Visit note: amplifier for a maker of battery wireless receivers

The customer sells receivers to homes without mains. Headphones suit one listener; the family wants a horn loudspeaker. They need a two-stage vacuum tube amplifier to stand between the two, 2,000 a year. It will sit in the living room beside good furniture, so this is a premium product.

**Connects to**
- Receiver on its left; horn on its right, with a signal pair (own transformer inside) and a field pair taking 6 V, 1 A.
- Batteries behind: 6 V accumulator, 130 V plate battery, 9 V grid battery.
- Leads are bare wire of 0.5 to 1.6 mm, changed by hand.

**Tubes**
- Two triodes: filament 6 V, 0.7 A; plate 130 V, 8 mA; globe 60 mm.
- Four-pin bayonet base, 35 mm across; 3.2 mm pins on a 16 mm circle; 2 mm side pin, 31.2 mm above the pin tips. Side pins come in two positions, 45° apart. Both must fit.
- Changed without tools, and they must not drop out if the set is tipped.

**Use**
- Off, one stage or two, readable from across the room. The setting must stay put, yet need no more than 6 N of finger force.
- Each filament is set by eye from its glow: from about rated current down to 0.5 A or less, and off.
- Loud enough for a living room.
- Ten years of evenings, with up to ten switchings a day. Dry, heated rooms.
- Children lean on things: 60 N at the end of any switch, and 1 N·m on any knob at the end of its turn, must do no harm.

**Limits**
- Shelf space 400 × 250 mm, 280 mm high with tubes in.
- 5 kg at most without batteries.
- A dealer must be able to lift out the works with a screwdriver, without unsoldering anything.

## Design

## What the batteries and the children ask for

Two filaments and the field draw 2 × 0.7 + 1 = 2.4 A at 6 V. Two plates draw 16 mA at 130 V. That makes about 16.5 W, of which 6 W goes to the horn. The currents are small, so the hard parts are mechanical: switches that stay put, contacts that stay clean, and 60 N on a handle.

## Where the tubes stand

| Choice | Taken | Alternative | Why it loses |
|---|---|---|---|
| Tubes | on top, in the open | under a lid | The tubes rise 101 mm above the panel, so a lid fits under 280 mm, but it hides the glow the user sets by and shuts in 10 W |
| Works | all on one top panel | controls on an upright front, tubes on a deck | two boards with wires between them, which must be joined to lift out as one |
| Stage switch | two lever keys | one rotary switch | a pointer is hard to read across a room; a handle's end moves 74 mm (2 × 48 × sin 50°), though from front to back |
| Coupling | 1:3 transformers | resistors | 8 mA through 10 kΩ costs 80 of the 130 V |
| Filament control | a rheostat per tube | one for both | set to 0.55 A for one tube, it drops to 0.45 A each when the second lights |

The panel is 350 × 224 mm. Receiver posts stand on the left, horn posts on the right and battery posts at the back. Each side has a socket behind and a knob in front; the keys are in the middle. Six battery poles need only four posts, because A minus, B minus and C plus share one. That makes ten posts.

The panel is 6 mm phenolic laminate. Metal would need an insulating bush at nearly every post. Eight wood screws hold it to the mahogany box, and every wire hangs from it.

## One key per stage

Key 1 forward lights the first filament and the field, and connects the receiver. It also feeds key 2, so key 2 alone does nothing. With key 2 back, the first plate drives the horn; with it forward, the first plate drives the second transformer.

Each key has two poles. A lever carries two insulating rollers, each pressing on a long leaf between two short contact leaves. The rollers sit 13.5 mm from the pivot and swing from 65° behind the plumb line to 35° in front. On the way they pass their lowest point and a 1.25 mm ridge in the leaf, so the springs push the lever on to one end or the other.

The long leaf is 1 mm phosphor bronze. At mid-throw it is bent about 15.5 mm at 72 mm from its clamp: 1.5 × 110,000 × 1 × 15.5 / 72² = 490 MPa, and somewhat less as the frame gives. It needs full spring temper.

## Sixty newtons on a handle

At either end of the throw a shoulder of the lever meets the steel frame, 18 mm or more from the pivot. The handle's end is 48 mm from it.

- Shoulder: 60 × 48 / 18 = 160 N. Pivot: at most 160 + 60 = 220 N.
- Pivot pin, Ø2.92 mm, taken as bare over 35.5 mm: 220 × 35.5 / 4 / 2.44 mm³ = 800 MPa. Steel at 45 HRC yields near 1,200 MPa; unhardened bar would not do without help from the bosses.
- Handle stud, M4, at its thread root: 60 × 31 / 3.04 mm³ = 610 MPa. Class 10.9 yields at 940 MPa.

The switch plate, frames and handles are bonded to the common post, so no handle can become live.

## Setting the glow

A filament is 6 / 0.7 = 8.6 Ω. A 6 Ω strip in series gives 6 / 14.6 = 0.41 A and loses 1 W. A dimmed filament is cooler and resists less: to stay at 0.5 A or below, it must keep 6 / 0.5 − 6 = 6 Ω. The wiper sweeps 280° of winding, then 20° of moulded land, which is off. A fixed finger presses on the wiper's collar, carries the current, and helps to hold the setting by friction.

## Holding a tube and a lead

The socket bore is 35.4 mm, with two bayonet slots 45° apart. Each slot ends in a notch 0.8 mm deep. Four leaves, each pressed down 2 mm, push up with about 2.8 N apiece (3 × 110,000 × 0.083 × 2 / 27³). That is 11 N against a tube of about 0.6 N.

With the tube out, the plate's leaf would stand at 130 V only 39 mm below the rim, where a child's finger reaches it. So a 2 mm guard of laminate lies under the panel, above the leaves. Its four slots, 5 mm wide and 7 mm long, let the 3.2 mm pins in and leave them room to turn, but keep fingers out.

A post's cap screws down on a brass base. The thread is relieved at its foot, so the cap reaches even a 0.5 mm wire.

## Materials and processes at 2,000 a year

| Pieces | Material | Process | What it asks |
|---|---|---|---|
| Walls | mahogany | saw, rout, varnish | round inside corners, bare glue faces |
| Bottom | plywood | saw, varnish | bare edges for the glue |
| Panel, shelves, socket guards | phenolic laminate | rout, drill | stock drill sizes |
| Post studs (20,000) | brass C260 | cold-head, roll threads | volumes that can be upset |
| Caps, knobs, rheostat bodies | bakelite | compression-mould | 1° draft on the bodies, no undercuts, metal threads |
| Socket shells | brass C260 | deep-draw, then mill slots | radius at the flange |
| Leaves, wipers, fingers | phosphor bronze | blank or cut, then form | inner bends of four thicknesses |
| Switch plate, key levers | brass C260 | cut, machine, nickel-plate | land under countersinks |
| Key frames | steel S235 | cut, bend, ream in line, zinc-plate | holes clear of bends |
| Handles, bosses, collars, shafts | brass C360 | turn | bar sizes |
| Rollers | phenolic laminate | turn | plain grooves |
| Pivot pins | steel C45 | turn, harden, grind | grooves cut first |

Bought: tubes, transformers, resistance strips, silver contact rivets, moulding inserts, screws, nuts, clips and, not in the model yet, fused battery leads.

## Building it upside down

1. Glue the box round its bottom.
2. Fit nameplate, posts, socket shells and switch plate to the panel.
3. Build the keys, screw them under the plate, then add the handles.
4. Bolt on the rheostat bodies; fit knobs, wipers and fingers.
5. Lay a guard over each socket, hang the shelves with their leaves and transformers, and solder the wiring.
6. Screw the panel to the box; add caps and tubes.

## Check against the brief

| Target | Verdict |
|---|---|
| 400 × 250 × 280 mm | met: 350 × 224 × 249 mm with tubes |
| 5 kg | met: about 4.2 kg |
| Both tube types, no tools | met: 0.4 mm clearance, two slots |
| Tubes stay in when tipped | met: 11 N against 0.6 N |
| Readable and stays put, 6 N at most | readable: not shown, as forward and back look alike from straight in front, so the keys must swing sideways or carry a mark that shows; hold and force to be tested, estimated at 3 to 5 N |
| 60 N on a handle | along its throw: met by the sums above, at both ends; sideways: to be worked out and tested, above all the lever's 1 mm of brass on each side of the stud |
| 1 N·m on a knob | to be tested; the set screw's grip is the doubt |
| Filament from about 0.7 A to 0.5 A or less, and off | 0.69 A and off: met; 0.5 A or less: to be measured on a dimmed tube, and the strip needs more ohms if it draws more |
| Leads of 0.5 to 1.6 mm | met: the cap closes right down, and keeps 8 − 1.6 = 6.4 mm of thread on the thickest |
| Dry, heated rooms | met if the grain runs along the walls: they then shrink hardly at all along their plywood bottom, and all alike in height |
| Loud enough for a room | to be tested with the horn |
| Ten years of switching | to be tested; the long leaf decides |
| Works lift out | met: eight screws |

Weak spots; the first two must be cured before release, and the model still lacks both cures; the rest I accept:

- **Live metal.** The brass bases of B plus and both output posts stand bare at 130 V, even with the keys off. The plate battery must come off before leads are changed. Children won't wait for that, so the need to keep 130 V out of their reach is missed. A shroud round the posts would still leave bare horn leads live. Two things have to be worked out: an output that keeps the plates' 130 V off the horn, through a transformer or a choke and capacitor, and a B plus post that hides its metal yet takes a lead by hand.
- **No fuses inside.** The battery leads are to have them: 4 A slow-blow for A plus and 63 mA for B plus. The set is to ship with both leads, insulated and fused at the battery end, where a fuse guards lead and set alike. A plain wire put in their place has no fuse, so the set also needs fuse holders of its own, right behind the A plus and B plus posts.
- **No filament reserve.** Rated current needs the knob at its stop and a full 6 V.
- **Small contact gap.** With a key back, the upper contacts stand only about 0.5 mm open, set by bending a short leaf.
- **Long throw.** 100° reads well from the side but is a long way for a thumb.
- **Spare height.** The 142 mm box leaves 67 mm empty under the transformers.

design.py (build123d, millimetres) builds the pieces and their assembly, and ends with product, the parts list, where each made piece names the folder of its shop programs. Its other words: bodies: what moves as one, the first standing still; joins: how the copies of a body hold; joints: a tree, each at 0 in the pose drawn; holds_by: the pair that keeps a setting, or hand, or load; stops: copies that meet at the end of a range; followers: pushed along until they touch; cables: drawn only; order: each copy with the way it comes from, and how far; show: about six seconds of the product at work; set: formed after fitting; comes_out: pulls right out; limbs: a latch, tab or flap that bends as part of its piece; yearly: how many are made in a year; spec: the ratings, loads, sizes and flows of such a product. Part 1 of 2:

FILE: design.py
"""Two-stage battery triode audio amplifier."""

from math import atan2, cos, degrees, radians, sin, tan

from build123d import *


ON_FLOOR = (Align.CENTER, Align.CENTER, Align.MIN)
HANGING = (Align.CENTER, Align.CENTER, Align.MAX)
FROM_X = (Align.MIN, Align.CENTER)
CLEAR = {2: 2.4, 2.5: 2.9, 3: 3.4, 4: 4.5}
PITCH = {2: 0.4, 2.5: 0.45, 3: 0.5, 4: 0.7}
OVAL_HEAD = {2.5: 4.7, 3: 6, 4: 7.5}  # countersunk heads
WIRE, WIRE_HOLE = 1.6, 1.8  # solid tinned bus wire

# Case. The tubes stand outside it; the rheostats' 2 W at most leave through walls and panel
PANEL_L, PANEL_W, PANEL_T = 350, 224, 6
BOX_L, BOX_W, BOX_H = 348, 222, 142
TOP = BOX_H + PANEL_T
WALL = 12
INNER_L, INNER_W = BOX_L - 2 * WALL, BOX_W - 2 * WALL
WOOD_FIT = 0.2
TENON_T, TENON_L, TENON_W, TENON_ROOT = 4, 6, 94, 4  # corner joints
MORTISE_X, MORTISE_L = (INNER_L + TENON_T) / 2, TENON_W + 2 * TENON_ROOT + TENON_T
BOTTOM_T, GROOVE_Y, GROOVE_DEPTH = 6, 9, 5
GROOVE_L, GROOVE_W = INNER_L + 2 * GROOVE_DEPTH + BOTTOM_T, BOTTOM_T + 2 * WOOD_FIT
BOTTOM_L, BOTTOM_W = INNER_L + 2 * (GROOVE_DEPTH - WOOD_FIT), INNER_W + 2 * (GROOVE_DEPTH - WOOD_FIT)
EDGE_X, EDGE_Y = (BOX_L - WALL) / 2, (BOX_W - WALL) / 2
EDGE_SCREWS = [(i * EDGE_X, j * EDGE_Y) for j in (-1, 0, 1) for i in (-1, 0, 1) if i or j]
PILOT, PILOT_DEPTH = 2.1, 16  # for the eight wood screws that hold the panel
NAME_L, NAME_W, NAME_T, NAME_Y = 66, 38, 0.8, 35.5
NAME_SCREWS = [(-29.5, 0), (29.5, 0)]

# Binding posts. Outside batteries: A 6 V for filaments and field, B 130 V for the plates, C 9 V for the grids.
# The set has no fuses of its own: the A and B leads take in-line ones of 4 A slow-blow and 63 mA at the batteries
# A minus, B minus and C plus share the common post; the bare bases of B plus and both outputs stand at 130 V.
POST_X, POST_PITCH, SIGNAL_Y, FIELD_Y, BATTERY_X, BATTERY_Y = 153, 41, -77, 11, 76.5, 88
POSTS = {
    "input 1": (-POST_X, SIGNAL_Y), "input 2": (-POST_X, SIGNAL_Y + POST_PITCH),
    "output 1": (POST_X, SIGNAL_Y), "output 2": (POST_X, SIGNAL_Y + POST_PITCH),
    "field 1": (POST_X, FIELD_Y), "field 2": (POST_X, FIELD_Y + POST_PITCH),
    "A plus": (-BATTERY_X, BATTERY_Y), "B plus": (BATTERY_X, BATTERY_Y),
    "common": (-BATTERY_X - POST_PITCH, BATTERY_Y), "C minus": (BATTERY_X + POST_PITCH, BATTERY_Y),  # behind the tubes
}
BASE_D, BASE_H, BASE_EDGE, STUD_UP, STUD_DOWN = 15, 4, 0.3, 8, 16
KNURL_D, KNURL_H, KNURL_HOLE = 6, 4, 5.9  # neck that bites into the panel, so that the stud doesn't turn with its cap
STUD_BLANK = 4 - 0.65 * PITCH[4]  # before the threads are rolled
RELIEF_D, RELIEF_L = 3.1, 1.2  # under the cap's thread, so that the cap screws right down on a thin wire or tag
CAP_D, CAP_FOOT_D, CAP_NECK, CAP_RIM, CAP_H = 21, 16, 8, 14, 17
INSERTS = {3: (5, 8, 6.5), 4: (8, 12, 9.5)}  # moulded in: diameter, height, depth of thread
LUG_T, LUG_EYE, LUG_REACH = 0.5, 9, 12

# Sockets, for the four-pin UV bayonet base: 35 across, 3.2 pins on a circle of 16, side pin 31.2 above their tips
STAGE_X, SOCKET_Y = 100, 33
TUBE_BASE_D, TUBE_BASE_H, TUBE_PIN_D, TUBE_PIN_L, TUBE_PIN_R, SIDE_PIN_D, PIN_REACH = 35, 35, 3.2, 9, 8, 2, 31.2
TUBE_Z, GLOBE_D, GLOBE_Z, TIP_H = -3, 60, 65.5, 8
NECK_Z, NECK_R, WAFER_T, GLASS = 25, TUBE_BASE_D / 2 - 0.5, 4, 0.8  # inside the base
PINCH_Z, SEALED_IN, ANODE_Z, ANODE_H = 44, 3, 68, 24  # stem and electrodes
SHELL_BORE, SHELL_T, SHELL_H, FLANGE_D, FLANGE_SCREW_R = 35.4, 1, 29, 56, 24
SHELL_BEND = 2  # radius at the flange
TRIPOD = (270, 30, 150)  # directions of the flange and rheostat screws
SLOT_WAYS, SLOT_W, SLOT_CORNER, TWIST = (-8, 37), 2.6, 1, 14
HOOK = 0.8  # notch at the end of each slot: the tube must be pressed down before it turns
SLOT_LEG = (SHELL_BORE + SHELL_T) / 2 * sin(radians(TWIST))
SIDE_PIN_Z = TUBE_Z - TUBE_PIN_L + PIN_REACH
SLOT_Z = SIDE_PIN_Z + SIDE_PIN_D / 2 - HOOK - SLOT_W / 2
SOCKET_HOLE = 36
SHELF_SCREWS = [(-49, -21), (-49, 21), (32, 0)]  # about the socket, +x outboard
SHELF_L, SHELF_W, SHELF_T, SHELF_X, SHELF_CORNER = 96, 66, 3, -9, 6
SPACER_D, SPACER_WALL, SPACER_H = 8, 1.5, 8
GUARD_T, PIN_WAY_L, PIN_WAY_W = 2, 7, 5  # the pins turn in these slots, which are too narrow for a finger
SHELF_TOP = BOX_H - GUARD_T - SPACER_H
LEAF_T, LEAF_BEND, TAIL_W = 0.5, 4, 4.8  # spring strip; inner bend radius in thicknesses; solder tails
SOCKET_LEAF_W, SOCKET_LEAF_R, SOCKET_TAIL, SOCKET_NOSE = 8, 39, 13, 3.5
SOCKET_FREE = 4.2  # degrees further than it sits: the locked tube presses it down 2, with 2.8 N
CHANNEL_DEPTH, CHANNEL_PLAY = 0.8, 0.2  # socket leaves and fingers lie in channels, so that they can't swing about their screws
LEAF_SEAT = SHELF_TOP - CHANNEL_DEPTH
SOCKET_LEAF_RISE = TOP + TUBE_Z - TUBE_PIN_L - LEAF_SEAT - LEAF_T
SOCKET_LEAF_LINE = [(-SOCKET_TAIL - 2.5, 0), (4, 0), (26, SOCKET_LEAF_RISE), (33.5, SOCKET_LEAF_RISE)]
ELECTRODES = {"plate": 225, "grid": 315, "filament 1": 45, "filament 2": 135}  # basing 4D: filament, plate, grid, filament, clockwise from below
CORE_L, CORE_T, CORE_H, CORE_X, FOOT_PITCH, FOOT_T, TAG_DROP = 60, 16, 50, -16, 72, 1, 36  # transformer on EI 60 laminations
TAGS = {"secondary 1": (-8, -23), "secondary 2": (8, -23), "primary 1": (8, 23), "primary 2": (-8, 23)}

# Rheostats, 6 ohms: the 6 V filament takes 0.4 A at the least and its rated 0.7 A at the stop
KNOB_Y, KNOB_D, KNOB_GAP, KNOB_HUB_D, KNOB_SKIRT, KNOB_RIM, KNOB_H = -56, 38, 0.2, 22, 10, 16, 19  # the gap is set at the collar's screw
SHAFT_D, SHAFT_BORE, SHAFT_IN_KNOB, SHAFT_END, SHAFT_LEAD = 6.35, 6.4, 13, 24.5, 0.5
SHAFT_HOLE, FLAT_X, FLAT_L, SET_SCREW_L = 8, 2.6, 8.5, 5
BODY_D, BODY_T, BODY_RIM_H, BODY_SCREW_R, HUB_D, HUB_H, DRAFT = 72, 5, 9, 24, 14, 15, 1
TRACK_R, TRACK_T, TRACK_SEAT, TRACK_EDGE = 31, 2.5, 2.5, 14.5  # the strip stands on its groove's floor; a key to the set screw passes 4 clear of its edge
SWEEP, OFF_ARC, OVERRUN, WIPER_AT = 300, 20, 8, 50  # angles run from the stop post; as set, 0.4 ohms take up a full battery's 6.3 V
STOP_ANGLE = (360 - SWEEP) / 2
WIPER_FULL, WIPER_OFF = STOP_ANGLE - WIPER_AT, STOP_ANGLE + SWEEP - WIPER_AT
TRACK_FROM, TRACK_TO = STOP_ANGLE - OVERRUN, 360 - STOP_ANGLE - OFF_ARC
TAG_ANGLE, TAG_Z = STOP_ANGLE - OVERRUN / 2, 11
STOP_R, STOP_L, STOP_W, STOP_H = 26, 12, 15, 27
COLLAR_D, COLLAR_H, SPIGOT_D, SPIGOT_H = 16, 7, 9, 3.5
WIPER_W, FINGER_W, TERMINAL_R = 9, 10, 41
WIPER_FREE, FINGER_FREE = 2.5, 5.5  # 2.3 N on the winding; the finger bends from its screw's head, and holds the collar on the hub with 4.3 N or more
RIVET_D, SHOE_D, SHOE_H = 2, 4, 1  # a domed rivet rides over the turns of the winding
WIPER_RISE = HUB_H + COLLAR_H - TRACK_EDGE - SHOE_H
WIPER_LINE = [(-COLLAR_D / 2, 0), (10, 0), (TRACK_R - 5, WIPER_RISE), (TRACK_R + 4, WIPER_RISE)]
FINGER_RISE = STOP_H - HUB_H - COLLAR_H - SPIGOT_H + 0.05
FINGER_LINE = [(STOP_R - TERMINAL_R - 2.5, 0), (7, 0), (STOP_R, FINGER_RISE), (STOP_R + 4, 0)]

# Lever keys, about their pivot
PLATE_L, PLATE_W, PLATE_T, PLATE_BEVEL, KEY_X, KEY_Y = 111, 82, 2.5, 1.5, 22.5, -56.5
PLATE_SCREWS = [(i * 49, j * 34.5) for j in (-1, 1) for i in (-1, 1)]
KEY_SCREWS = [(i * 10.5, j * 9) for j in (-1, 1) for i in (-1, 1)]
WINDOW_L, WINDOW_W, WINDOW_CORNER = 90, 62, 4
PIVOT_DROP, PIVOT_D, PIVOT_PLAY, THROW = 5.5, 3, 0.08, 50  # the pivot's holes lie in the flat of the frame's ears, 1 clear of the bends
LEVER_T, CAM_R, SHOULDER_R, HANDLE_SEAT = 6, 17.5, 22, 17.2
PLATE_SLOT, PLATE_NOTCH = (7, 34.4), (9.6, 12)
HANDLE_D, HANDLE_L, NECK_D, NECK_L, HANDLE_THREAD = 10, 31, 6, 7, 6  # a steel M4 stud, locked in the handle, screws into the lever
SWELL_D, SWELL_L, SWELL_R = 9.4, 4.5, 7.5
BOSS_D, BOSS_T, BOSS_SLEEVE_D, BOSS_L = 15, 1.3, 5, 13.8
BOSS_SEAT_D, BOSS_SEAT_L, BOSS_TIGHT, LEAD_IN = 5, 2.9, 0.03, 0.3  # each boss has a spigot that is pressed into the lever
ROLLER_D, ROLLER_L, ROLLER_PIN, ROLLER_ARM, PAST_CENTRE = 8, 13.6, 2, 13.5, 65  # with the key forward, the rollers stand so many degrees behind the plumb line
GUIDE_D, GUIDE_T = 11, 1.5  # the roller's flanges keep its live leaf off lever and frame
PIVOT_L, ROLLER_PIN_L = 42, 32  # both pins run free: clips keep the pivot, the frame's ears the roller pin
E_CLIP_X, E_CLIP_BORE, E_CLIP_T, E_GROOVE = 18.8, 2.3, 0.6, 0.65  # DIN 6799 2.3
RUN = 0.1  # play of drilled fits; reamed ones have half of it
FRAME_T, FRAME_W, FRAME_FRONT, RISER_Y, EAR_W, EAR_DROP = 1.5, 31, -24, 27, 30, 16
FRAME_SLOT, FRAME_NOTCH, CLINCH_HOLE = (7.4, 36), (10, 15), 4.2
FRAME_UNDER = PIVOT_DROP - FRAME_T
STACK_Y, STACK_L, STACK_W, INSULATOR_T, POLE_X, STACK_HOLES = 72, 20, 32, 2.5, 10, (4, 16)
POLES = ("K1 signal", "K1 filament", "K2 filament", "K2 signal")
STACK_SCREWS = [(x, y) for x in (-POLE_X, POLE_X) for y in STACK_HOLES]
SLEEVE_D, SLEEVE_WALL, SLEEVE_HOLE, SLEEVE_L = 4, 0.7, 4.1, 12
KEY_LEAF_W, LONG_T, SHORT_T, KINK, KEY_NOSE = 10, 1, 0.8, 1.5, 4
CONTACT, CONTACT_D, CONTACT_H, CONTACT_GAP = 50, 3.5, 0.6, 0.6  # silver rivets; closed they press with 0.8 to 1.7 N, and bending a short leaf sets the gap
LONG_REACH, SHORT_REACH = STACK_Y + 13, CONTACT + 3
LONG_SLOPE, RIDGE, RIDGE_L, RIDGE_H = 1, 70.5, 5, 1.25  # the roller tips off the ridge, so that the key snaps to one end or the other
LONG_FREE, MAKE_FREE = 5.2, 0.8  # the handle leaves either stop at 3 N or more, and takes 5 N at most; the long leaf bears 430 MPa
LONG_TAIL, SHORT_TAIL, TAIL_OFFSET = STACK_L + 4, STACK_L + 11, (KEY_LEAF_W - TAIL_W) / 2
LONG_GRADE, LEAF_PITCH = tan(radians(LONG_SLOPE)), INSULATOR_T + (LONG_T + SHORT_T) / 2
LEAN = INSULATOR_T - 2 * CONTACT_H  # how far a short leaf leans toward the long one to touch it
RIDGE_FOOT = (RIDGE - RIDGE_L - KINK) * LONG_GRADE
LONG_LINE = [(-LONG_TAIL - 2.5, 0), (KINK, 0), (RIDGE - RIDGE_L, RIDGE_FOOT), (RIDGE, RIDGE_FOOT + RIDGE_H), (LONG_REACH, RIDGE_FOOT + RIDGE_H - 0.5)]
MAKE_LINE, BREAK_LINE = [[(-SHORT_TAIL - 2.5, 0), (KINK, 0), (SHORT_REACH, (SHORT_REACH - KINK) * (LONG_GRADE + lean / (CONTACT - KINK)))] for lean in (-LEAN, LEAN - CONTACT_GAP)]
ROLLER_Y, ROLLER_Z = ROLLER_ARM * sin(radians(PAST_CENTRE)), -ROLLER_ARM * cos(radians(PAST_CENTRE))
LONG_Z = ROLLER_Z - (ROLLER_D + LONG_T) / 2 - (STACK_Y - ROLLER_Y - KINK) * LONG_GRADE
MAKE_Z, BREAK_Z = LONG_Z + LEAF_PITCH, LONG_Z - LEAF_PITCH
INSULATOR_Z = [MAKE_Z + SHORT_T / 2, LONG_Z + LONG_T / 2, BREAK_Z + SHORT_T / 2, BREAK_Z - SHORT_T / 2 - INSULATOR_T]
STACK_TOP, STACK_END = INSULATOR_Z[0] + INSULATOR_T, INSULATOR_Z[-1]
FRAME_LINE = [(FRAME_FRONT, PIVOT_DROP - FRAME_T / 2), (RISER_Y, PIVOT_DROP - FRAME_T / 2), (RISER_Y, STACK_TOP + FRAME_T / 2), (STACK_Y + STACK_L, STACK_TOP + FRAME_T / 2)]


def polar(radius, angle):
    return radius * cos(radians(angle)), radius * sin(radians(angle))


def around(centres, points):
    """The same pattern of points about each centre."""
    return [(cx + x, cy + y) for cx, cy in centres for x, y in points]


SOCKETS = [(-STAGE_X, SOCKET_Y), (STAGE_X, SOCKET_Y)]
KNOBS = [(-STAGE_X, KNOB_Y), (STAGE_X, KNOB_Y)]
KEYS = [(-KEY_X, 0), (KEY_X, 0)]
FLANGE_SCREWS = [polar(FLANGE_SCREW_R, a) for a in TRIPOD]
BODY_SCREWS = [polar(BODY_SCREW_R, a) for a in TRIPOD]
HANGERS = [(side * (STAGE_X + x), SOCKET_Y + y) for side in (-1, 1) for x, y in SHELF_SCREWS]
SHELF_HOLES = [polar(SOCKET_LEAF_R, a) for a in ELECTRODES.values()] + [(CORE_X + side * FOOT_PITCH / 2, 0) for side in (-1, 1)]
ROLLER_HOLE = polar(ROLLER_ARM, PAST_CENTRE - THROW - 90)


# Case

def make_long_wall():
    """Front and back of the box, inner face up."""
    with BuildPart() as wall:
        Box(BOX_L, BOX_H, WALL, align=(Align.CENTER, Align.MIN, Align.MAX))
        with BuildSketch():
            with Locations((0, GROOVE_Y)):
                RectangleRounded(GROOVE_L, GROOVE_W, BOTTOM_T / 2)
        extrude(amount=-GROOVE_DEPTH, mode=Mode.SUBTRACT)
        with BuildSketch():
            with Locations((-MORTISE_X, BOX_H / 2), (MORTISE_X, BOX_H / 2)):
                SlotOverall(MORTISE_L, TENON_T, rotation=90)
        extrude(amount=-TENON_L - WOOD_FIT, mode=Mode.SUBTRACT)
        with Locations(Location((0, BOX_H, -WALL / 2), (-90, 0, 0))):
            with GridLocations(EDGE_X, 0, 3, 1):
                Hole(PILOT / 2, PILOT_DEPTH)
    return wall.part


def make_end_wall():
    """Side of the box, inner face up, with a barefaced tenon at each end."""
    with BuildPart() as wall:
        with BuildSketch() as plan:
            with Locations((0, BOX_H / 2)):
                Rectangle(INNER_W, BOX_H)
                Rectangle(INNER_W + 2 * TENON_L, TENON_W)
            fillet([v for v in plan.vertices() if abs(v.X) < INNER_W / 2 + 1 and 0 < v.Y < BOX_H], TENON_ROOT)
        extrude(amount=-TENON_T + WOOD_FIT)
        Box(INNER_W, BOX_H, WALL, align=(Align.CENTER, Align.MIN, Align.MAX))
        with Locations((0, GROOVE_Y)):
            Box(INNER_W, GROOVE_W, GROOVE_DEPTH, align=HANGING, mode=Mode.SUBTRACT)
        with Locations(Location((0, BOX_H, -WALL / 2), (-90, 0, 0))):
            Hole(PILOT / 2, PILOT_DEPTH)
    return wall.part


def make_bottom():
    with BuildPart() as bottom:
        Box(BOTTOM_L, BOTTOM_W, BOTTOM_T)
    return bottom.part


PANEL_HOLES = {
    CLEAR[4]: [*HANGERS, *around(KNOBS, BODY_SCREWS), *around([(0, KEY_Y)], PLATE_SCREWS)],
    KNURL_HOLE: [*POSTS.values()],
    SHAFT_HOLE: KNOBS,
}
PANEL_THREADS = {2.5: around(SOCKETS, FLANGE_SCREWS), 2: around([(0, NAME_Y)], NAME_SCREWS)}


def make_panel():
    with BuildPart() as panel:
        with BuildSketch():
            Rectangle(PANEL_L, PANEL_W)
            with Locations((0, KEY_Y)):
                RectangleRounded(WINDOW_L, WINDOW_W, WINDOW_CORNER, mode=Mode.SUBTRACT)
            with Locations(*SOCKETS):
                Circle(SOCKET_HOLE / 2, mode=Mode.SUBTRACT)
        extrude(amount=-PANEL_T)
        for d, points in {**PANEL_HOLES, **PANEL_THREADS}.items():
            with Locations(*points):
                Hole(d / 2)
        with Locations(*EDGE_SCREWS):
            CounterSinkHole(CLEAR[3] / 2, OVAL_HEAD[3] / 2, counter_sink_angle=90)
    return panel.part


def make_nameplate():
    with BuildPart() as plate:
        with BuildSketch():
            RectangleRounded(NAME_L, NAME_W, 0.5)
            with Locations(*NAME_SCREWS):
                Circle(CLEAR[2] / 2, mode=Mode.SUBTRACT)
        extrude(amount=NAME_T)
    return plate.part


# Binding posts

def make_post_stud():
    """M4 at both ends of the base that the wire is clamped on."""
    with BuildPart() as stud:
        Cylinder(BASE_D / 2, BASE_H, align=ON_FLOOR)
        chamfer(stud.edges().filter_by(GeomType.CIRCLE), BASE_EDGE)
        with Locations((0, 0, -STUD_DOWN)):
            Cylinder(STUD_BLANK / 2, STUD_DOWN, align=ON_FLOOR)
            Cylinder(2, STUD_DOWN - KNURL_H - PITCH[4], align=ON_FLOOR)
        Cylinder(KNURL_D / 2, KNURL_H, align=HANGING)  # the knurls here, on the insert and on the shaft are drawn plain
        with Locations((0, 0, BASE_H + STUD_UP)):
            Cylinder(RELIEF_D / 2, STUD_UP, align=HANGING)
            Cylinder(2, STUD_UP - RELIEF_L, align=HANGING)
    return stud.part


def make_insert(d):
    """Closed at one end, with a groove that the moulding keys into."""
    outer, height, depth = INSERTS[d]
    with BuildPart() as insert:
        with BuildSketch(Plane.XZ):
            Rectangle(outer / 2, height, align=(Align.MIN, Align.MIN))
            with Locations((outer / 2, height / 2)):
                Rectangle(0.15 * outer, 2, mode=Mode.SUBTRACT)
        revolve(axis=Axis.Z)
        Cylinder(d / 2, depth, align=ON_FLOOR, mode=Mode.SUBTRACT)
    return insert.part


def insert_room(d):
    with BuildPart() as room:
        add(make_insert(d))
        Cylinder(d / 2, INSERTS[d][2], align=ON_FLOOR)
    return room.part


def make_post_cap():
    r, foot = CAP_D / 2, CAP_FOOT_D / 2
    with BuildPart() as cap:
        with BuildSketch(Plane.XZ) as half:
            with BuildLine():
                Polyline((0, CAP_H), (0, 0), (foot, 0), (foot + 0.3, CAP_NECK), (r - 0.1, CAP_NECK + 2), (r, CAP_RIM))
                TangentArc((0, CAP_H), (r, CAP_RIM), tangent=(1, 0))
            make_face()
            fillet([v for v in half.vertices() if v.X > 1 and v.Y < CAP_RIM - 1], 1)
        revolve(axis=Axis.Z)
        add(insert_room(4), mode=Mode.SUBTRACT)
    return cap.part


def make_lug():
    with BuildPart() as lug:
        with BuildSketch() as plan:
            Circle(LUG_EYE / 2)
            RectangleRounded(LUG_REACH + 2.5, TAIL_W, 1.5, align=FROM_X)
            fillet([v for v in plan.vertices() if 0 < v.X < LUG_EYE / 2 and abs(v.Y) > 1], 1.5)
            Circle(2.1, mode=Mode.SUBTRACT)
            with Locations((LUG_REACH, 0)):
                Circle(WIRE_HOLE / 2, mode=Mode.SUBTRACT)
        extrude(amount=LUG_T)
    return lug.part

# Contact springs: a plan, cut from a side view that is drawn as fitted

def formed_leaf(plan, line, thickness):
    with BuildPart() as leaf:
        with BuildSketch(Plane.XZ):
            with BuildLine():
                FilletPolyline(*line, radius=(LEAF_BEND + 0.5) * thickness)
            trace(line_width=thickness)
        extrude(amount=10, both=True)
        extrude(plan, amount=10, both=True, mode=Mode.INTERSECT)
    return leaf.part


def leaf_plan(line, width, heel, screws, screw_hole, tail_y=0, nose=0.6, rivets=()):
    """A blade from its heel to the tip, with a narrow solder tail behind."""
    end, tip = line[0][0], line[-1][0]
    with BuildSketch() as plan:
        with Locations((heel, 0)):
            Rectangle(tip - heel, width, align=FROM_X)
        with Locations((end, tail_y)):
            Rectangle(heel - end, TAIL_W, align=FROM_X)
        fillet([v for v in plan.vertices() if v.X < 0], 0.6)
        fillet(plan.vertices().group_by(Axis.X)[-1], nose)
        with Locations(*[(x, 0) for x in screws]):
            Circle(screw_hole / 2, mode=Mode.SUBTRACT)
        with Locations((end + 2.5, tail_y)):
            Circle(WIRE_HOLE / 2, mode=Mode.SUBTRACT)
        for x in rivets:
            with Locations((x, 0)):
                Circle(RIVET_D / 2, mode=Mode.SUBTRACT)
    return plan.sketch

def socket_leaf_plan():
    return leaf_plan(SOCKET_LEAF_LINE, SOCKET_LEAF_W, -4.5, [0], 3.2, nose=SOCKET_NOSE)


def finger_plan():
    return leaf_plan(FINGER_LINE, FINGER_W, -STOP_L / 2, [0], 3.2)


def key_leaf_plan(line):
    tail_y = TAIL_OFFSET if line is BREAK_LINE else -TAIL_OFFSET
    return leaf_plan(line, KEY_LEAF_W, -STACK_L, [-y for y in STACK_HOLES], SLEEVE_HOLE, tail_y, KEY_NOSE, [CONTACT])


def wiper_plan():
    with BuildSketch() as plan:
        Circle(COLLAR_D / 2)
        RectangleRounded(WIPER_LINE[-1][0], WIPER_W, 1, align=FROM_X)
        fillet([v for v in plan.vertices() if 0 < v.X < COLLAR_D / 2 and abs(v.Y) > 1], 2)
        Circle((SPIGOT_D + RUN) / 2, mode=Mode.SUBTRACT)
        with Locations((TRACK_R, 0)):
            Circle(RIVET_D / 2, mode=Mode.SUBTRACT)
    return plan.sketch


def make_socket_leaf():
    """Presses up on one pin of the tube."""
    return formed_leaf(socket_leaf_plan(), SOCKET_LEAF_LINE, LEAF_T)


def make_finger():
    """Bears on the wiper's collar at every setting: it carries the current, and its friction and the wiper's hold the knob."""
    return formed_leaf(finger_plan(), FINGER_LINE, LEAF_T)


def make_wiper():
    return formed_leaf(wiper_plan(), WIPER_LINE, LEAF_T)


def make_long_leaf():
    """The moving blade of one pole: it rises while the key is forward, and its roller holds it down while the key is back."""
    return formed_leaf(key_leaf_plan(LONG_LINE), LONG_LINE, LONG_T)  # it bows up by 0.7 at the contact, and is drawn straight


def make_upper_leaf():
    """Closed while the key is forward."""
    return formed_leaf(key_leaf_plan(MAKE_LINE), MAKE_LINE, SHORT_T)


def make_lower_leaf():
    """Closed while the key is back."""
    return formed_leaf(key_leaf_plan(BREAK_LINE), BREAK_LINE, SHORT_T)


def make_rivet(grip, head, height):
    """Bought, and drawn as set, with a dome on each side of its leaf."""
    with BuildPart() as rivet:
        with BuildSketch(Plane.XZ):
            with BuildLine():
                Polyline((0, grip / 2 + height), (0, 0), (RIVET_D / 2, 0), (RIVET_D / 2, grip / 2), (head / 2, grip / 2))
                TangentArc((0, grip / 2 + height), (head / 2, grip / 2), tangent=(1, 0))
            make_face()
        revolve(axis=Axis.Z)
        mirror(about=Plane.XY)
    return rivet.part


# Sockets

def bayonet_slot():
    """Down from the rim, along, and up into the notch where the leaves hold the side pin."""
    with BuildSketch() as slot:
        for x, width, height in ((0, SLOT_W, SHELL_H), (0, SLOT_LEG + SLOT_W, SLOT_W), (SLOT_LEG, SLOT_W, SLOT_W + HOOK)):
            with Locations((x - SLOT_W / 2, SLOT_Z - SLOT_W / 2)):
                RectangleRounded(width, height, SLOT_CORNER, align=(Align.MIN, Align.MIN))
    return slot.sketch


def make_socket_shell():
    r = (SHELL_BORE + SHELL_T) / 2
    with BuildPart() as shell:
        with BuildSketch(Plane.XZ):
            with BuildLine():
                FilletPolyline((r, SHELL_H), (r, SHELL_T / 2), (FLANGE_D / 2, SHELL_T / 2), radius=SHELL_BEND + SHELL_T / 2)
            trace(line_width=SHELL_T)
        revolve(axis=Axis.Z)
        for way in SLOT_WAYS:
            extrude(Plane.XZ.rotated((0, 0, way)) * bayonet_slot(), amount=FLANGE_D / 2, dir=(*polar(1, way - 90), 0), mode=Mode.SUBTRACT)
        with Locations(*FLANGE_SCREWS):
            Hole(CLEAR[2.5] / 2)
    return shell.part


def make_shelf():
    """Carries a socket's four leaves in two crossed channels, and a transformer below."""
    with BuildPart() as shelf:
        with BuildSketch():
            with Locations((SHELF_X, 0)):
                RectangleRounded(SHELF_L, SHELF_W, SHELF_CORNER)
        extrude(amount=-SHELF_T)
        with PolarLocations(0, 2, 45, 180):
            Box(2 * SHELF_W, SOCKET_LEAF_W + CHANNEL_PLAY, CHANNEL_DEPTH, align=HANGING, mode=Mode.SUBTRACT)
        with Locations(*SHELF_SCREWS):
            Hole(CLEAR[4] / 2)
        with Locations(*SHELF_HOLES):
            Hole(CLEAR[3] / 2)
    return shelf.part


def tube_of(d, wall, length):
    with BuildPart() as tube:
        Cylinder(d / 2, length, align=ON_FLOOR)
        Hole(d / 2 - wall)
    return tube.part


def make_socket_guard():
    """Lies between panel and spacers, and keeps fingers off the leaves of an empty socket."""
    with BuildPart() as guard:
        with BuildSketch():
            with Locations((SHELF_X, 0)):
                RectangleRounded(SHELF_L, SHELF_W, SHELF_CORNER)
            with PolarLocations(TUBE_PIN_R, 4, 45 + SLOT_WAYS[0] + TWIST / 2):
                SlotOverall(PIN_WAY_L, PIN_WAY_W, rotation=90, mode=Mode.SUBTRACT)
        extrude(amount=-GUARD_T)
        with Locations(*SHELF_SCREWS):
            Hole(CLEAR[4] / 2)
    return guard.part


def make_spacer():
    return tube_of(SPACER_D, SPACER_WALL, SPACER_H)


# Rheostats

def track_sector(start, end, inner, outer):
    with BuildSketch() as sector:
        with BuildLine():
            CenterArc((0, 0), (inner + outer) / 2, start, end - start)
        trace(line_width=outer - inner)
    return sector.sketch


def make_rheostat_body():
    """Its back lies on z = 0 and the stop post on +x."""
    inner, outer = TRACK_R - TRACK_T / 2 - RUN, TRACK_R + TRACK_T / 2 + RUN
    with BuildPart() as body:
        with BuildSketch():
            Circle(BODY_D / 2)
        extrude(amount=-BODY_RIM_H, taper=DRAFT)
        with BuildSketch(Plane.XY.offset(-BODY_T)):
            Circle(TRACK_R)
        extrude(amount=BODY_T - BODY_RIM_H, taper=-DRAFT, mode=Mode.SUBTRACT)
        with BuildSketch(Plane.XY.offset(-TRACK_SEAT)):  # groove for the resistance strip, which the rim backs
            add(track_sector(TRACK_FROM - 1, TRACK_TO + 1, inner, outer))
        extrude(amount=TRACK_SEAT - BODY_RIM_H, taper=-DRAFT, mode=Mode.SUBTRACT)
        with BuildSketch(Plane.XY.offset(-TRACK_SEAT)):  # the land on which the wiper is off
            add(track_sector(TRACK_TO + 0.2, 360 - TRACK_FROM, inner - 1, outer + 2))
        extrude(amount=TRACK_SEAT - TRACK_EDGE, taper=DRAFT)
        fillet(body.faces().sort_by(Axis.Z)[0].edges(), 1)  # ramp for the shoe
        with BuildSketch(Plane.XY.offset(-BODY_T)):
            Circle(HUB_D / 2)
        extrude(amount=BODY_T - HUB_H, taper=DRAFT)
        with BuildSketch(Plane.XY.offset(-STOP_H - CHANNEL_DEPTH)):  # stops the wiper and carries the finger
            with Locations((STOP_R, 0)):
                Rectangle(STOP_L, STOP_W)
            with Locations(Rot(Z=STOP_ANGLE), Rot(Z=-STOP_ANGLE)):  # flanks that the wiper's edge lies along
                Rectangle(BODY_D, WIPER_W + 2 * (STOP_H - HUB_H - 2) * tan(radians(DRAFT)), mode=Mode.SUBTRACT)
        extrude(amount=STOP_H + CHANNEL_DEPTH - BODY_T, taper=-DRAFT)
        with Locations((STOP_R, 0, -STOP_H)):
            Box(2 * STOP_L, FINGER_W + CHANNEL_PLAY, CHANNEL_DEPTH, align=HANGING, mode=Mode.SUBTRACT)
            add(insert_room(3), mode=Mode.SUBTRACT)
        with BuildSketch():
            with Locations(*[polar(BODY_SCREW_R, a - 90) for a in TRIPOD]):
                Circle(CLEAR[4] / 2)
        extrude(amount=-BODY_T, taper=-DRAFT, mode=Mode.SUBTRACT)
        Hole(SHAFT_BORE / 2)
    return body.part


def make_knob():
    r, hub = KNOB_D / 2, KNOB_HUB_D / 2
    ledge = KNOB_H - 1.5
    with BuildPart() as knob:
        with BuildSketch(Plane.XZ) as half:
            with BuildLine():
                Polyline((r, KNOB_RIM), (r - 0.2, KNOB_SKIRT), (hub + 0.5, KNOB_SKIRT - 1), (hub, KNOB_GAP), (0, KNOB_GAP), (0, KNOB_H), (6, KNOB_H))
                RadiusArc((6, KNOB_H), (7.7, ledge + 0.3), 2)  # centre boss
                Line((7.7, ledge + 0.3), (11.3, ledge + 0.3))
                ThreePointArc((11.3, ledge + 0.3), (13.2, KNOB_H), (15.2, ledge))  # raised ring
                Line((15.2, ledge), (r - 1.5, ledge))
                RadiusArc((r - 1.5, ledge), (r, KNOB_RIM), 1.6)
            make_face()
            fillet([v for v in half.vertices() if v.X > 1 and v.Y < KNOB_RIM - 1], 1)
        revolve(axis=Axis.Z)
        Cylinder(SHAFT_D / 2, SHAFT_IN_KNOB, align=ON_FLOOR, mode=Mode.SUBTRACT)
    return knob.part


def make_shaft():
    """Quarter-inch shaft, knurled where the knob is moulded on, with a flat for the set screw; z = 0 is the panel's face."""
    with BuildPart() as shaft:
        with Locations((0, 0, SHAFT_IN_KNOB)):
            Cylinder(SHAFT_D / 2, SHAFT_IN_KNOB + PANEL_T + SHAFT_END, align=HANGING)
        chamfer(shaft.edges().sort_by(Axis.Z)[0], SHAFT_LEAD)
        with Locations((-FLAT_X, 0, -PANEL_T - SHAFT_END)):
            Box(SHAFT_D, SHAFT_D, FLAT_L, align=(Align.MAX, Align.CENTER, Align.MIN), mode=Mode.SUBTRACT)
    return shaft.part


def make_wiper_collar():
    with BuildPart() as collar:
        Cylinder(COLLAR_D / 2, COLLAR_H, align=ON_FLOOR)
        Cylinder(SPIGOT_D / 2, SPIGOT_H, align=HANGING)
        Hole(SHAFT_BORE / 2)
        with BuildSketch(Plane.YZ):  # M4 set screw
            with Locations((0, COLLAR_H / 2)):
                Circle(2)
        extrude(amount=-COLLAR_D, mode=Mode.SUBTRACT)
    return collar.part


def make_resistance_strip():
    with BuildPart() as strip:
        with BuildSketch(Plane.XY.offset(-TRACK_EDGE)):
            add(track_sector(TRACK_FROM, TRACK_TO, TRACK_R - TRACK_T / 2, TRACK_R + TRACK_T / 2))
        extrude(amount=TRACK_EDGE - TRACK_SEAT)
        with BuildSketch(Plane.XY.offset(-TAG_Z)):  # solder tag at the live end
            with PolarLocations(TRACK_R, 1, TAG_ANGLE):
                Rectangle(TERMINAL_R - TRACK_R + 2.5, TAIL_W, align=FROM_X)
            with PolarLocations(TERMINAL_R, 1, TAG_ANGLE):
                Circle(WIRE_HOLE / 2, mode=Mode.SUBTRACT)
        extrude(amount=-LUG_T)
    return strip.part


# Lever keys

def switch_plate_plan():
    with BuildSketch() as plan:
        Rectangle(PLATE_L, PLATE_W)
        with Locations(*KEYS):
            Rectangle(*PLATE_SLOT, mode=Mode.SUBTRACT)
            Rectangle(*PLATE_NOTCH, mode=Mode.SUBTRACT)
    return plan.sketch


def make_switch_plate():
    with BuildPart() as plate:
        extrude(switch_plate_plan(), amount=PLATE_T)
        chamfer(plate.faces().sort_by(Axis.Z)[-1].outer_wire().edges(), PLATE_BEVEL)
        for d, points in ((4, PLATE_SCREWS), (3, around(KEYS, KEY_SCREWS))):
            with Locations(*[(x, y, PLATE_T) for x, y in points]):
                CounterSinkHole(CLEAR[d] / 2, OVAL_HEAD[d] / 2, counter_sink_angle=90)
    return plate.part


def make_key_frame():
    ear_x, top = FRAME_W / 2 + 1.5 * FRAME_T, PIVOT_DROP - FRAME_T / 2
    with BuildPart() as frame:
        with BuildSketch(Plane.YZ):
            with BuildLine():
                FilletPolyline(*FRAME_LINE, radius=1.5 * FRAME_T)
            trace(line_width=FRAME_T)
        extrude(amount=FRAME_W / 2, both=True)
        with BuildSketch(Plane.XZ):
            with BuildLine():
                FilletPolyline((-ear_x, -EAR_DROP), (-ear_x, top), (ear_x, top), (ear_x, -EAR_DROP), radius=1.5 * FRAME_T)
            trace(line_width=FRAME_T)
        extrude(amount=EAR_W / 2, both=True)
        with BuildSketch():
            Rectangle(*FRAME_SLOT)
            Rectangle(*FRAME_NOTCH)
        extrude(amount=PIVOT_DROP, mode=Mode.SUBTRACT)
        with Locations(*KEY_SCREWS):
            Hole(CLINCH_HOLE / 2)
        with Locations(*[(x, STACK_Y + y, STACK_TOP + FRAME_T) for x, y in STACK_SCREWS]):  # countersunk, so that the screws centre the stack
            CounterSinkHole(CLEAR[2.5] / 2, OVAL_HEAD[2.5] / 2, counter_sink_angle=90)
        with Locations(Plane.YZ):
            Hole(PIVOT_D / 2)
    return frame.part


def key_lever_plan():
    """A round back, and two shoulders that meet the frame at the ends of the throw."""
    with BuildSketch() as plan:
        Circle(SHOULDER_R)
        for side in (-1, 1):
            with Locations(Rot(Z=side * THROW) * Pos(0, FRAME_UNDER)):
                Rectangle(2 * SHOULDER_R, SHOULDER_R, align=(Align.CENTER, Align.MIN), mode=Mode.SUBTRACT)
        Circle(CAM_R)
        with Locations((0, HANDLE_SEAT)):
            Rectangle(CAM_R, 1, align=(Align.CENTER, Align.MIN), mode=Mode.SUBTRACT)
    return plan.sketch


def make_key_lever():
    with BuildPart() as lever:
        extrude(key_lever_plan(), amount=LEVER_T / 2, both=True)
        Hole(BOSS_SEAT_D / 2)
        with Locations(ROLLER_HOLE):
            Hole((ROLLER_PIN + RUN / 2) / 2)
        with Locations(Location((0, HANDLE_SEAT, 0), (-90, 0, 0))):
            Hole(2, HANDLE_THREAD + 1.5)
            Hole((4 - PITCH[4]) / 2, HANDLE_THREAD + 3.5)
    return lever.part


def make_handle():
    r, neck = HANDLE_D / 2, NECK_D / 2
    with BuildPart() as handle:
        with BuildSketch(Plane.XZ):
            with BuildLine():
                Polyline((0, HANDLE_L), (0, 0), (neck, 0), (neck, NECK_L))
                RadiusArc((neck, NECK_L), (SWELL_D / 2, NECK_L + SWELL_L), -SWELL_R)
                Line((SWELL_D / 2, NECK_L + SWELL_L), (r, HANDLE_L - r))
                RadiusArc((r, HANDLE_L - r), (0, HANDLE_L), -r)
            make_face()
        revolve(axis=Axis.Z)
        with Locations(Rot(X=180)):
            Hole(2, HANDLE_THREAD + 1.5)
            Hole((4 - PITCH[4]) / 2, HANDLE_THREAD + 3.5)
    return handle.part


def make_pivot_pin():
    with BuildPart() as pin:
        Cylinder((PIVOT_D - PIVOT_PLAY) / 2, PIVOT_L)
        chamfer(pin.edges().filter_by(GeomType.CIRCLE), LEAD_IN)
        with BuildSketch(Plane.XZ):
            with Locations(*[(E_CLIP_BORE / 2, side * (E_CLIP_X + E_GROOVE / 2)) for side in (-1, 1)]):
                Rectangle(PIVOT_D, E_GROOVE, align=FROM_X)
        revolve(axis=Axis.Z, mode=Mode.SUBTRACT)
    return pin.part


def make_lever_boss():
    """The lever's bearing on the pivot pin, which also centres it between the frame's ears; its flange shows in the plate's notch."""
    with BuildPart() as boss:
        Cylinder((BOSS_SEAT_D + BOSS_TIGHT) / 2, BOSS_SEAT_L, align=HANGING)
        chamfer(boss.edges().sort_by(Axis.Z)[0], LEAD_IN)
        Cylinder(BOSS_D / 2, BOSS_T, align=ON_FLOOR)
        Cylinder(BOSS_SLEEVE_D / 2, BOSS_L, align=ON_FLOOR)
        Hole(PIVOT_D / 2)
    return boss.part


def make_roller():
    with BuildPart() as roller:
        Cylinder(ROLLER_D / 2, ROLLER_L, align=ON_FLOOR)
        with Locations((0, 0, 0), (0, 0, ROLLER_L - GUIDE_T)):
            Cylinder(GUIDE_D / 2, GUIDE_T, align=ON_FLOOR)
        Hole((ROLLER_PIN + RUN) / 2)
    return roller.part


def make_sleeve():
    return tube_of(SLEEVE_D, SLEEVE_WALL, SLEEVE_L)


def stack_plate(thickness, hole):
    with BuildPart() as plate:
        with BuildSketch():
            with Locations((0, STACK_L / 2)):
                RectangleRounded(STACK_W, STACK_L, 1.5)
            with Locations(*STACK_SCREWS):
                Circle(hole / 2, mode=Mode.SUBTRACT)
        extrude(amount=thickness)
    return plate.part


def make_insulator():
    return stack_plate(INSULATOR_T, SLEEVE_HOLE)


def make_stack_clamp():
    return stack_plate(FRAME_T, CLEAR[2.5])


# Bought triode: z = 0 is the bottom of its base, the side pin points to -y; the leads from pins to electrodes are left out

def make_tube_bulb():
    r = GLOBE_D / 2
    top = GLOBE_Z + r
    with BuildPart() as bulb:
        for wall, mode in ((0, Mode.ADD), (GLASS, Mode.SUBTRACT)):
            with BuildSketch(Plane.XZ) as half:
                with Locations((0, GLOBE_Z)):
                    Circle(r - wall)
                with Locations((0, NECK_Z)):
                    Rectangle(2 * (NECK_R - wall), r, align=(Align.CENTER, Align.MIN))
                fillet([v for v in half.vertices() if TUBE_BASE_H < v.Y < GLOBE_Z - 1], 6 + wall)
                split(bisect_by=Plane.YZ)
            revolve(axis=Axis.Z, mode=mode)
        with BuildSketch(Plane.XZ):  # sealing tip
            with BuildLine():
                Spline((5, top - 0.6), (3.1, top + 1), (3.4, top + 3), (1.4, top + 5.5), (0.4, top + TIP_H))
                Polyline((0.4, top + TIP_H), (0, top + TIP_H), (0, top - 0.6), (5, top - 0.6))
            make_face()
        revolve(axis=Axis.Z)
        with BuildSketch(Plane.XZ):  # flared stem
            Polygon((0, NECK_Z), (NECK_R, NECK_Z), (NECK_R, NECK_Z + 1), (6, NECK_Z + 7), (6, PINCH_Z - 4), (0, PINCH_Z - 4), align=None)
        revolve(axis=Axis.Z)
        with Locations((0, 0, PINCH_Z + SEALED_IN)):  # the pinch grips the electrodes' wires
            Box(21, 13, 8, align=HANGING)
        with Locations((11.5, 0, PINCH_Z - 3)):  # glass rod that steadies them
            Cylinder(1.8, ANODE_Z + ANODE_H / 2 + 8 - PINCH_Z, align=ON_FLOOR)
        with Locations((-12, 0, NECK_Z)):  # the flare is drawn open under the base
            Cylinder(2, 8, align=ON_FLOOR, mode=Mode.SUBTRACT)
        add([make_tube_anode(), make_tube_grid(), make_tube_filament()], mode=Mode.SUBTRACT)
    return bulb.part

def make_tube_anode():
    """Two flat plates on their support rods, tied at the top."""
    with BuildPart() as anode:
        with Locations((0, 0, ANODE_Z)):
            with GridLocations(0, 10, 1, 2):
                Box(19, 0.4, ANODE_H)
        with Locations((0, 0, PINCH_Z)):
            with GridLocations(18, 10, 2, 2):
                Cylinder(0.6, ANODE_Z + ANODE_H / 2 + 5 - PINCH_Z, align=ON_FLOOR)
        with Locations((0, 0, ANODE_Z + ANODE_H / 2 + 4)):
            with GridLocations(18, 0, 2, 1):
                Box(0.8, 10, 0.8)
            Box(18, 1.6, 0.8)
    return anode.part


def make_tube_grid():
    with BuildPart() as grid:
        with Locations((0, 0, PINCH_Z)):
            with GridLocations(14, 0, 2, 1):
                Cylinder(0.5, ANODE_Z + ANODE_H / 2 + 2 - PINCH_Z, align=ON_FLOOR)
        with BuildSketch(*[Plane.XY.offset(ANODE_Z + z) for z in range(-12, 13, 4)]):
            Rectangle(14.4, 4)
            Rectangle(13.6, 3.2, mode=Mode.SUBTRACT)
        extrude(amount=0.4)
    return grid.part


def make_tube_filament():
    top, low = ANODE_Z + ANODE_H / 2 + 2, ANODE_Z - ANODE_H / 2
    with BuildPart() as filament:
        with BuildSketch(Plane.XZ):
            with BuildLine():
                FilletPolyline((-5, PINCH_Z), (-5, low), (-2.5, top + 6), (0, low - 6), (2.5, top + 6), (5, low), (5, PINCH_Z), radius=0.5)
            trace(line_width=0.5)
        extrude(amount=0.4, both=True)
    return filament.part

def make_tube_base():
    with BuildPart() as base:
        Cylinder(TUBE_BASE_D / 2, TUBE_BASE_H, align=ON_FLOOR)
        with BuildSketch(Plane.XZ):
            with Locations((0, SIDE_PIN_Z - TUBE_Z)):
                Circle(SIDE_PIN_D / 2)
        extrude(amount=TUBE_BASE_D / 2 + 1.5)
        Hole(NECK_R)
    return base.part


def make_tube_wafer():
    with BuildPart() as wafer:
        Cylinder(NECK_R, WAFER_T, align=ON_FLOOR)
        with PolarLocations(TUBE_PIN_R, 4, 45):
            Hole(1)
    return wafer.part


def make_tube_pin():
    with BuildPart() as pin:
        Cylinder(TUBE_PIN_D / 2, TUBE_PIN_L, align=HANGING)
        chamfer(pin.edges().sort_by(Axis.Z)[0], 0.6)
        Cylinder(1, WAFER_T, align=ON_FLOOR)  # riveted through the wafer
        with Locations((0, 0, WAFER_T)):
            Cylinder(TUBE_PIN_D / 2, 0.6, align=ON_FLOOR)
    return pin.part


# Bought transformer, hanging from z = 0

def make_transformer_core():
    with BuildPart() as core:
        Box(CORE_L, CORE_T, CORE_H, align=HANGING)
        Box(FOOT_PITCH + 9, CORE_T, FOOT_T, align=HANGING)
        with Locations((0, 0, -CORE_H / 2)):
            with GridLocations(30, 0, 2, 1):
                Box(10, CORE_T, 30, mode=Mode.SUBTRACT)
        with GridLocations(FOOT_PITCH, 0, 2, 1):
            Hole(CLEAR[3] / 2)
    return core.part


def make_transformer_coil():
    with BuildPart() as coil:
        with BuildSketch(Plane.XY.offset(-CORE_H / 2)):
            RectangleRounded(38, 36, 6)
            Rectangle(20, CORE_T, mode=Mode.SUBTRACT)
        extrude(amount=15, both=True)
    return coil.part


def make_transformer_tag():
    with BuildPart() as tag:
        with Locations((0, 2.5)):
            Box(TAIL_W, 7.5, LUG_T, align=(Align.CENTER, Align.MAX, Align.CENTER))
        Hole(WIRE_HOLE / 2)
    return tag.part


# Standard parts

NUTS = {2.5: (5, 2, None), 3: (5.5, 2.4, 4), 4: (7, 3.2, 5)}  # across flats, height, height with a locking ring
PAN_HEADS = {3: (5.6, 2.4)}
ROUND_HEADS = {2: (3.8, 1.4), 2.5: (4.7, 1.7), 4: (7.5, 2.6)}
WASHER_T, WAVE_T = 0.8, 0.5


def make_nut(d, locking=False):
    flats, height, ring = NUTS[d]
    with BuildPart() as nut:
        with BuildSketch():
            RegularPolygon(flats / 2, 6, major_radius=False)
        extrude(amount=height)
        if locking:
            Cylinder(0.45 * flats, ring, align=ON_FLOOR)
        Hole(d / 2)
    return nut.part


def make_clinch_nut():
    with BuildPart() as nut:
        Cylinder(6.3 / 2, 1.5, align=ON_FLOOR)
        Cylinder(CLINCH_HOLE / 2, 0.9, align=HANGING)
        Hole(1.5)
    return nut.part


def make_e_clip():
    with BuildPart() as clip:
        with BuildSketch():
            Circle(3)
            Circle(E_CLIP_BORE / 2, mode=Mode.SUBTRACT)
            Rectangle(4, 1.9, align=FROM_X, mode=Mode.SUBTRACT)
        extrude(amount=E_CLIP_T)
    return clip.part


def make_pan_screw(d, length):
    with BuildPart() as screw:
        Cylinder(PAN_HEADS[d][0] / 2, PAN_HEADS[d][1], align=ON_FLOOR)
        fillet(screw.edges().sort_by(Axis.Z)[-1], 1.2)
        Cylinder(d / 2, length, align=HANGING)
    return screw.part


def make_slotted_screw(d, length, oval=False):
    """Round head, or raised countersunk head."""
    head, dome = (OVAL_HEAD[d], d / 4) if oval else ROUND_HEADS[d]
    cone = (head - d) / 2 if oval else 0
    with BuildPart() as screw:
        with BuildSketch(Plane.XZ):
            with BuildLine():
                Polyline((0, dome), (0, -length), (d / 2, -length), (d / 2, -cone), (head / 2, 0))
                TangentArc((0, dome), (head / 2, 0), tangent=(1, 0))
            make_face()
        revolve(axis=Axis.Z)
        with Locations((0, 0, dome)):
            Box(head, d / 4, 0.4 * d, align=HANGING, mode=Mode.SUBTRACT)
    return screw.part


def make_wood_screw():
    with BuildPart() as screw:
        with BuildSketch(Plane.XZ):
            Polygon((0, 0), (0, -20), (0.1, -20), (1.5, -16.4), (1.5, -1.5), (3, 0), align=None)
        revolve(axis=Axis.Z)
        Box(OVAL_HEAD[3], 0.8, 0.7, align=HANGING, mode=Mode.SUBTRACT)
    return screw.part


def make_washer(thickness):
    return tube_of(9, 2.35, thickness)


def make_set_screw():
    with BuildPart() as screw:
        Cylinder(2, SET_SCREW_L, align=HANGING)
        chamfer(screw.edges().sort_by(Axis.Z)[0], 0.45)
        with BuildSketch():
            RegularPolygon(1, 6, major_radius=False)
        extrude(amount=-2, mode=Mode.SUBTRACT)
    return screw.part


def make_rod(d, length, align=ON_FLOOR):
    with BuildPart() as pin:
        Cylinder(d / 2, length, align=align)
    return pin.part


# Places

FLIP = Rot(X=180)
FRONT = Plane((0, -INNER_W / 2, 0), x_dir=(-1, 0, 0), z_dir=(0, 1, 0)).location
LEFT = Plane((-INNER_L / 2, 0, 0), x_dir=(0, 1, 0), z_dir=(1, 0, 0)).location
posts = [Pos(x, y) * Rot(Z=-90 if y == BATTERY_Y else 90) for x, y in POSTS.values()]
LUG_Z = BOX_H - WASHER_T - NUTS[4][1] - LUG_T
plate_nuts = [Pos(x, KEY_Y + y, BOX_H - LUG_T * (n == 0)) * FLIP for n, (x, y) in enumerate(PLATE_SCREWS)]
earth = plate_nuts[0] * FLIP * Rot(Z=45)  # bonds the switch plate, key frames and handles to the common post
shelves = [Pos(*SOCKETS[0], SHELF_TOP) * Rot(Z=180), Pos(*SOCKETS[1], SHELF_TOP)]
socket_leaves = [Pos(x, y, LEAF_SEAT) * Rot(Z=a + 180) * Pos(-SOCKET_LEAF_R, 0) for x, y in SOCKETS for a in ELECTRODES.values()]
transformers = [Pos(side * (STAGE_X + CORE_X), SOCKET_Y, SHELF_TOP - SHELF_T) for side in (-1, 1)]
feet = [t * Pos(side * FOOT_PITCH / 2, 0) for t in transformers for side in (-1, 1)]
tags = [t * Pos(x, y, -TAG_DROP) * Rot(Z=180 * (y < 0)) for t in transformers for x, y in TAGS.values()]
tubes = [Pos(x, y, TOP + TUBE_Z) * Rot(Z=SLOT_WAYS[0] + TWIST) for x, y in SOCKETS]
mounts = [t * Rot(Z=90) for t in tubes]
rheostats = [Pos(x, y, BOX_H) * Rot(Z=90) for x, y in KNOBS]
shafts = [r * Rot(Z=WIPER_AT) * Pos(0, 0, PANEL_T) for r in rheostats]
collars = [s * Pos(0, 0, -PANEL_T - HUB_H - COLLAR_H) for s in shafts]
wipers = [c * Pos(0, 0, -LEAF_T / 2) for c in collars]
fingers = [r * Pos(STOP_R, 0, -STOP_H - LEAF_T / 2) * Rot(Z=180) for r in rheostats]
keys = [Pos(x, KEY_Y, TOP - PIVOT_DROP) for x, _ in KEYS]
levers = [k * Rot(X=THROW) * Plane.YZ.location for k in keys]
handles = [v * Pos(0, HANDLE_SEAT) * Rot(X=-90) for v in levers]
pivots = [k * Rot(Y=90) for k in keys]
stacks = [k * Pos(0, STACK_Y) for k in keys]
poles = [s * Pos(x, 0) * Rot(Z=-90) for s in stacks for x in (-POLE_X, POLE_X)]
long_leaves = [p * Pos(0, 0, LONG_Z) for p in poles]
lower_leaves = [p * Pos(0, 0, BREAK_Z) for p in poles]
upper_leaves = [p * Pos(0, 0, MAKE_Z) for p in poles]


def copies(piece, places):
    return [place * piece for place in places]


def at(points, z, turn=Rot()):
    return [Pos(x, y, z) * turn for x, y in points]


def contacts(leaves, line):
    reach, rise = line[2]
    return [p * Pos(KINK, 0) * Rot(Y=-degrees(atan2(rise, reach - KINK))) * Pos(CONTACT - KINK, 0) for p in leaves]


SLOTS = Rot(Z=30)

if __name__ == "__main__":
    nut4, lock3, lock4 = make_nut(4), make_nut(3, locking=True), make_nut(4, locking=True)
    assembly = Compound(children=[
        *copies(make_long_wall(), [FRONT, Rot(Z=180) * FRONT]),  # Long wall
        *copies(make_end_wall(), [LEFT, Rot(Z=180) * LEFT]),  # End wall
        Pos(0, 0, GROOVE_Y - WOOD_FIT) * make_bottom(),  # Bottom-1
        Pos(0, 0, TOP) * make_panel(),  # Panel-1
        *copies(make_wood_screw(), at(EDGE_SCREWS, TOP, SLOTS)),  # Panel screw
        Pos(0, NAME_Y, TOP) * make_nameplate(),  # Nameplate-1
        *copies(make_slotted_screw(2, 6), at(PANEL_THREADS[2], TOP + NAME_T, SLOTS)),  # Nameplate screw
        *copies(make_post_stud(), at(POSTS.values(), TOP)),  # Post stud
        *copies(make_post_cap(), at(POSTS.values(), TOP + BASE_H)),  # Post cap
        *copies(make_insert(4), at(POSTS.values(), TOP + BASE_H)),  # Post insert
        *copies(make_washer(WASHER_T), at(POSTS.values(), BOX_H - WASHER_T)),  # Post washer
        *copies(nut4, at(POSTS.values(), LUG_Z + LUG_T)),  # Post nut
        *copies(make_lug(), [p * Pos(0, 0, LUG_Z) for p in posts] + [earth]),  # Lug
        *copies(nut4, at(POSTS.values(), LUG_Z, FLIP)),  # Lug nut
        *copies(make_socket_shell(), at(SOCKETS, TOP)),  # Socket shell
        *copies(make_slotted_screw(2.5, 6), at(PANEL_THREADS[2.5], TOP + SHELL_T, SLOTS)),  # Flange screw
        *copies(make_shelf(), shelves),  # Shelf
        *copies(make_socket_guard(), [s * Pos(0, 0, SPACER_H + GUARD_T) for s in shelves]),  # Socket guard
        *copies(make_spacer(), at(HANGERS, SHELF_TOP)),  # Spacer
        *copies(make_slotted_screw(4, 25), at(HANGERS, TOP, SLOTS)),  # Shelf screw
        *copies(lock4, at(HANGERS, SHELF_TOP - SHELF_T, FLIP * Rot(Z=30))),  # Shelf nut
        *copies(make_socket_leaf(), [p * Pos(0, 0, LEAF_T / 2) for p in socket_leaves]),  # Socket leaf
        *copies(make_pan_screw(3, 10), [p * Pos(0, 0, LEAF_T) for p in socket_leaves]),  # Leaf screw
        *copies(lock3, [p * Pos(0, 0, CHANNEL_DEPTH - SHELF_T) * FLIP for p in socket_leaves]),  # Leaf nut
        *copies(make_transformer_core(), transformers),  # Transformer core
        *copies(make_transformer_coil(), transformers),  # Transformer coil
        *copies(make_transformer_tag(), tags),  # Transformer tag
        *copies(make_pan_screw(3, 10), [p * Pos(0, 0, SHELF_T) for p in feet]),  # Foot screw
        *copies(lock3, [p * Pos(0, 0, -FOOT_T) * FLIP * Rot(Z=30) for p in feet]),  # Foot nut
        *copies(make_tube_bulb(), mounts),  # Tube bulb
        *copies(make_tube_anode(), mounts),  # Tube anode
        *copies(make_tube_grid(), mounts),  # Tube grid
        *copies(make_tube_filament(), mounts),  # Tube filament
        *copies(make_tube_base(), tubes),  # Tube base
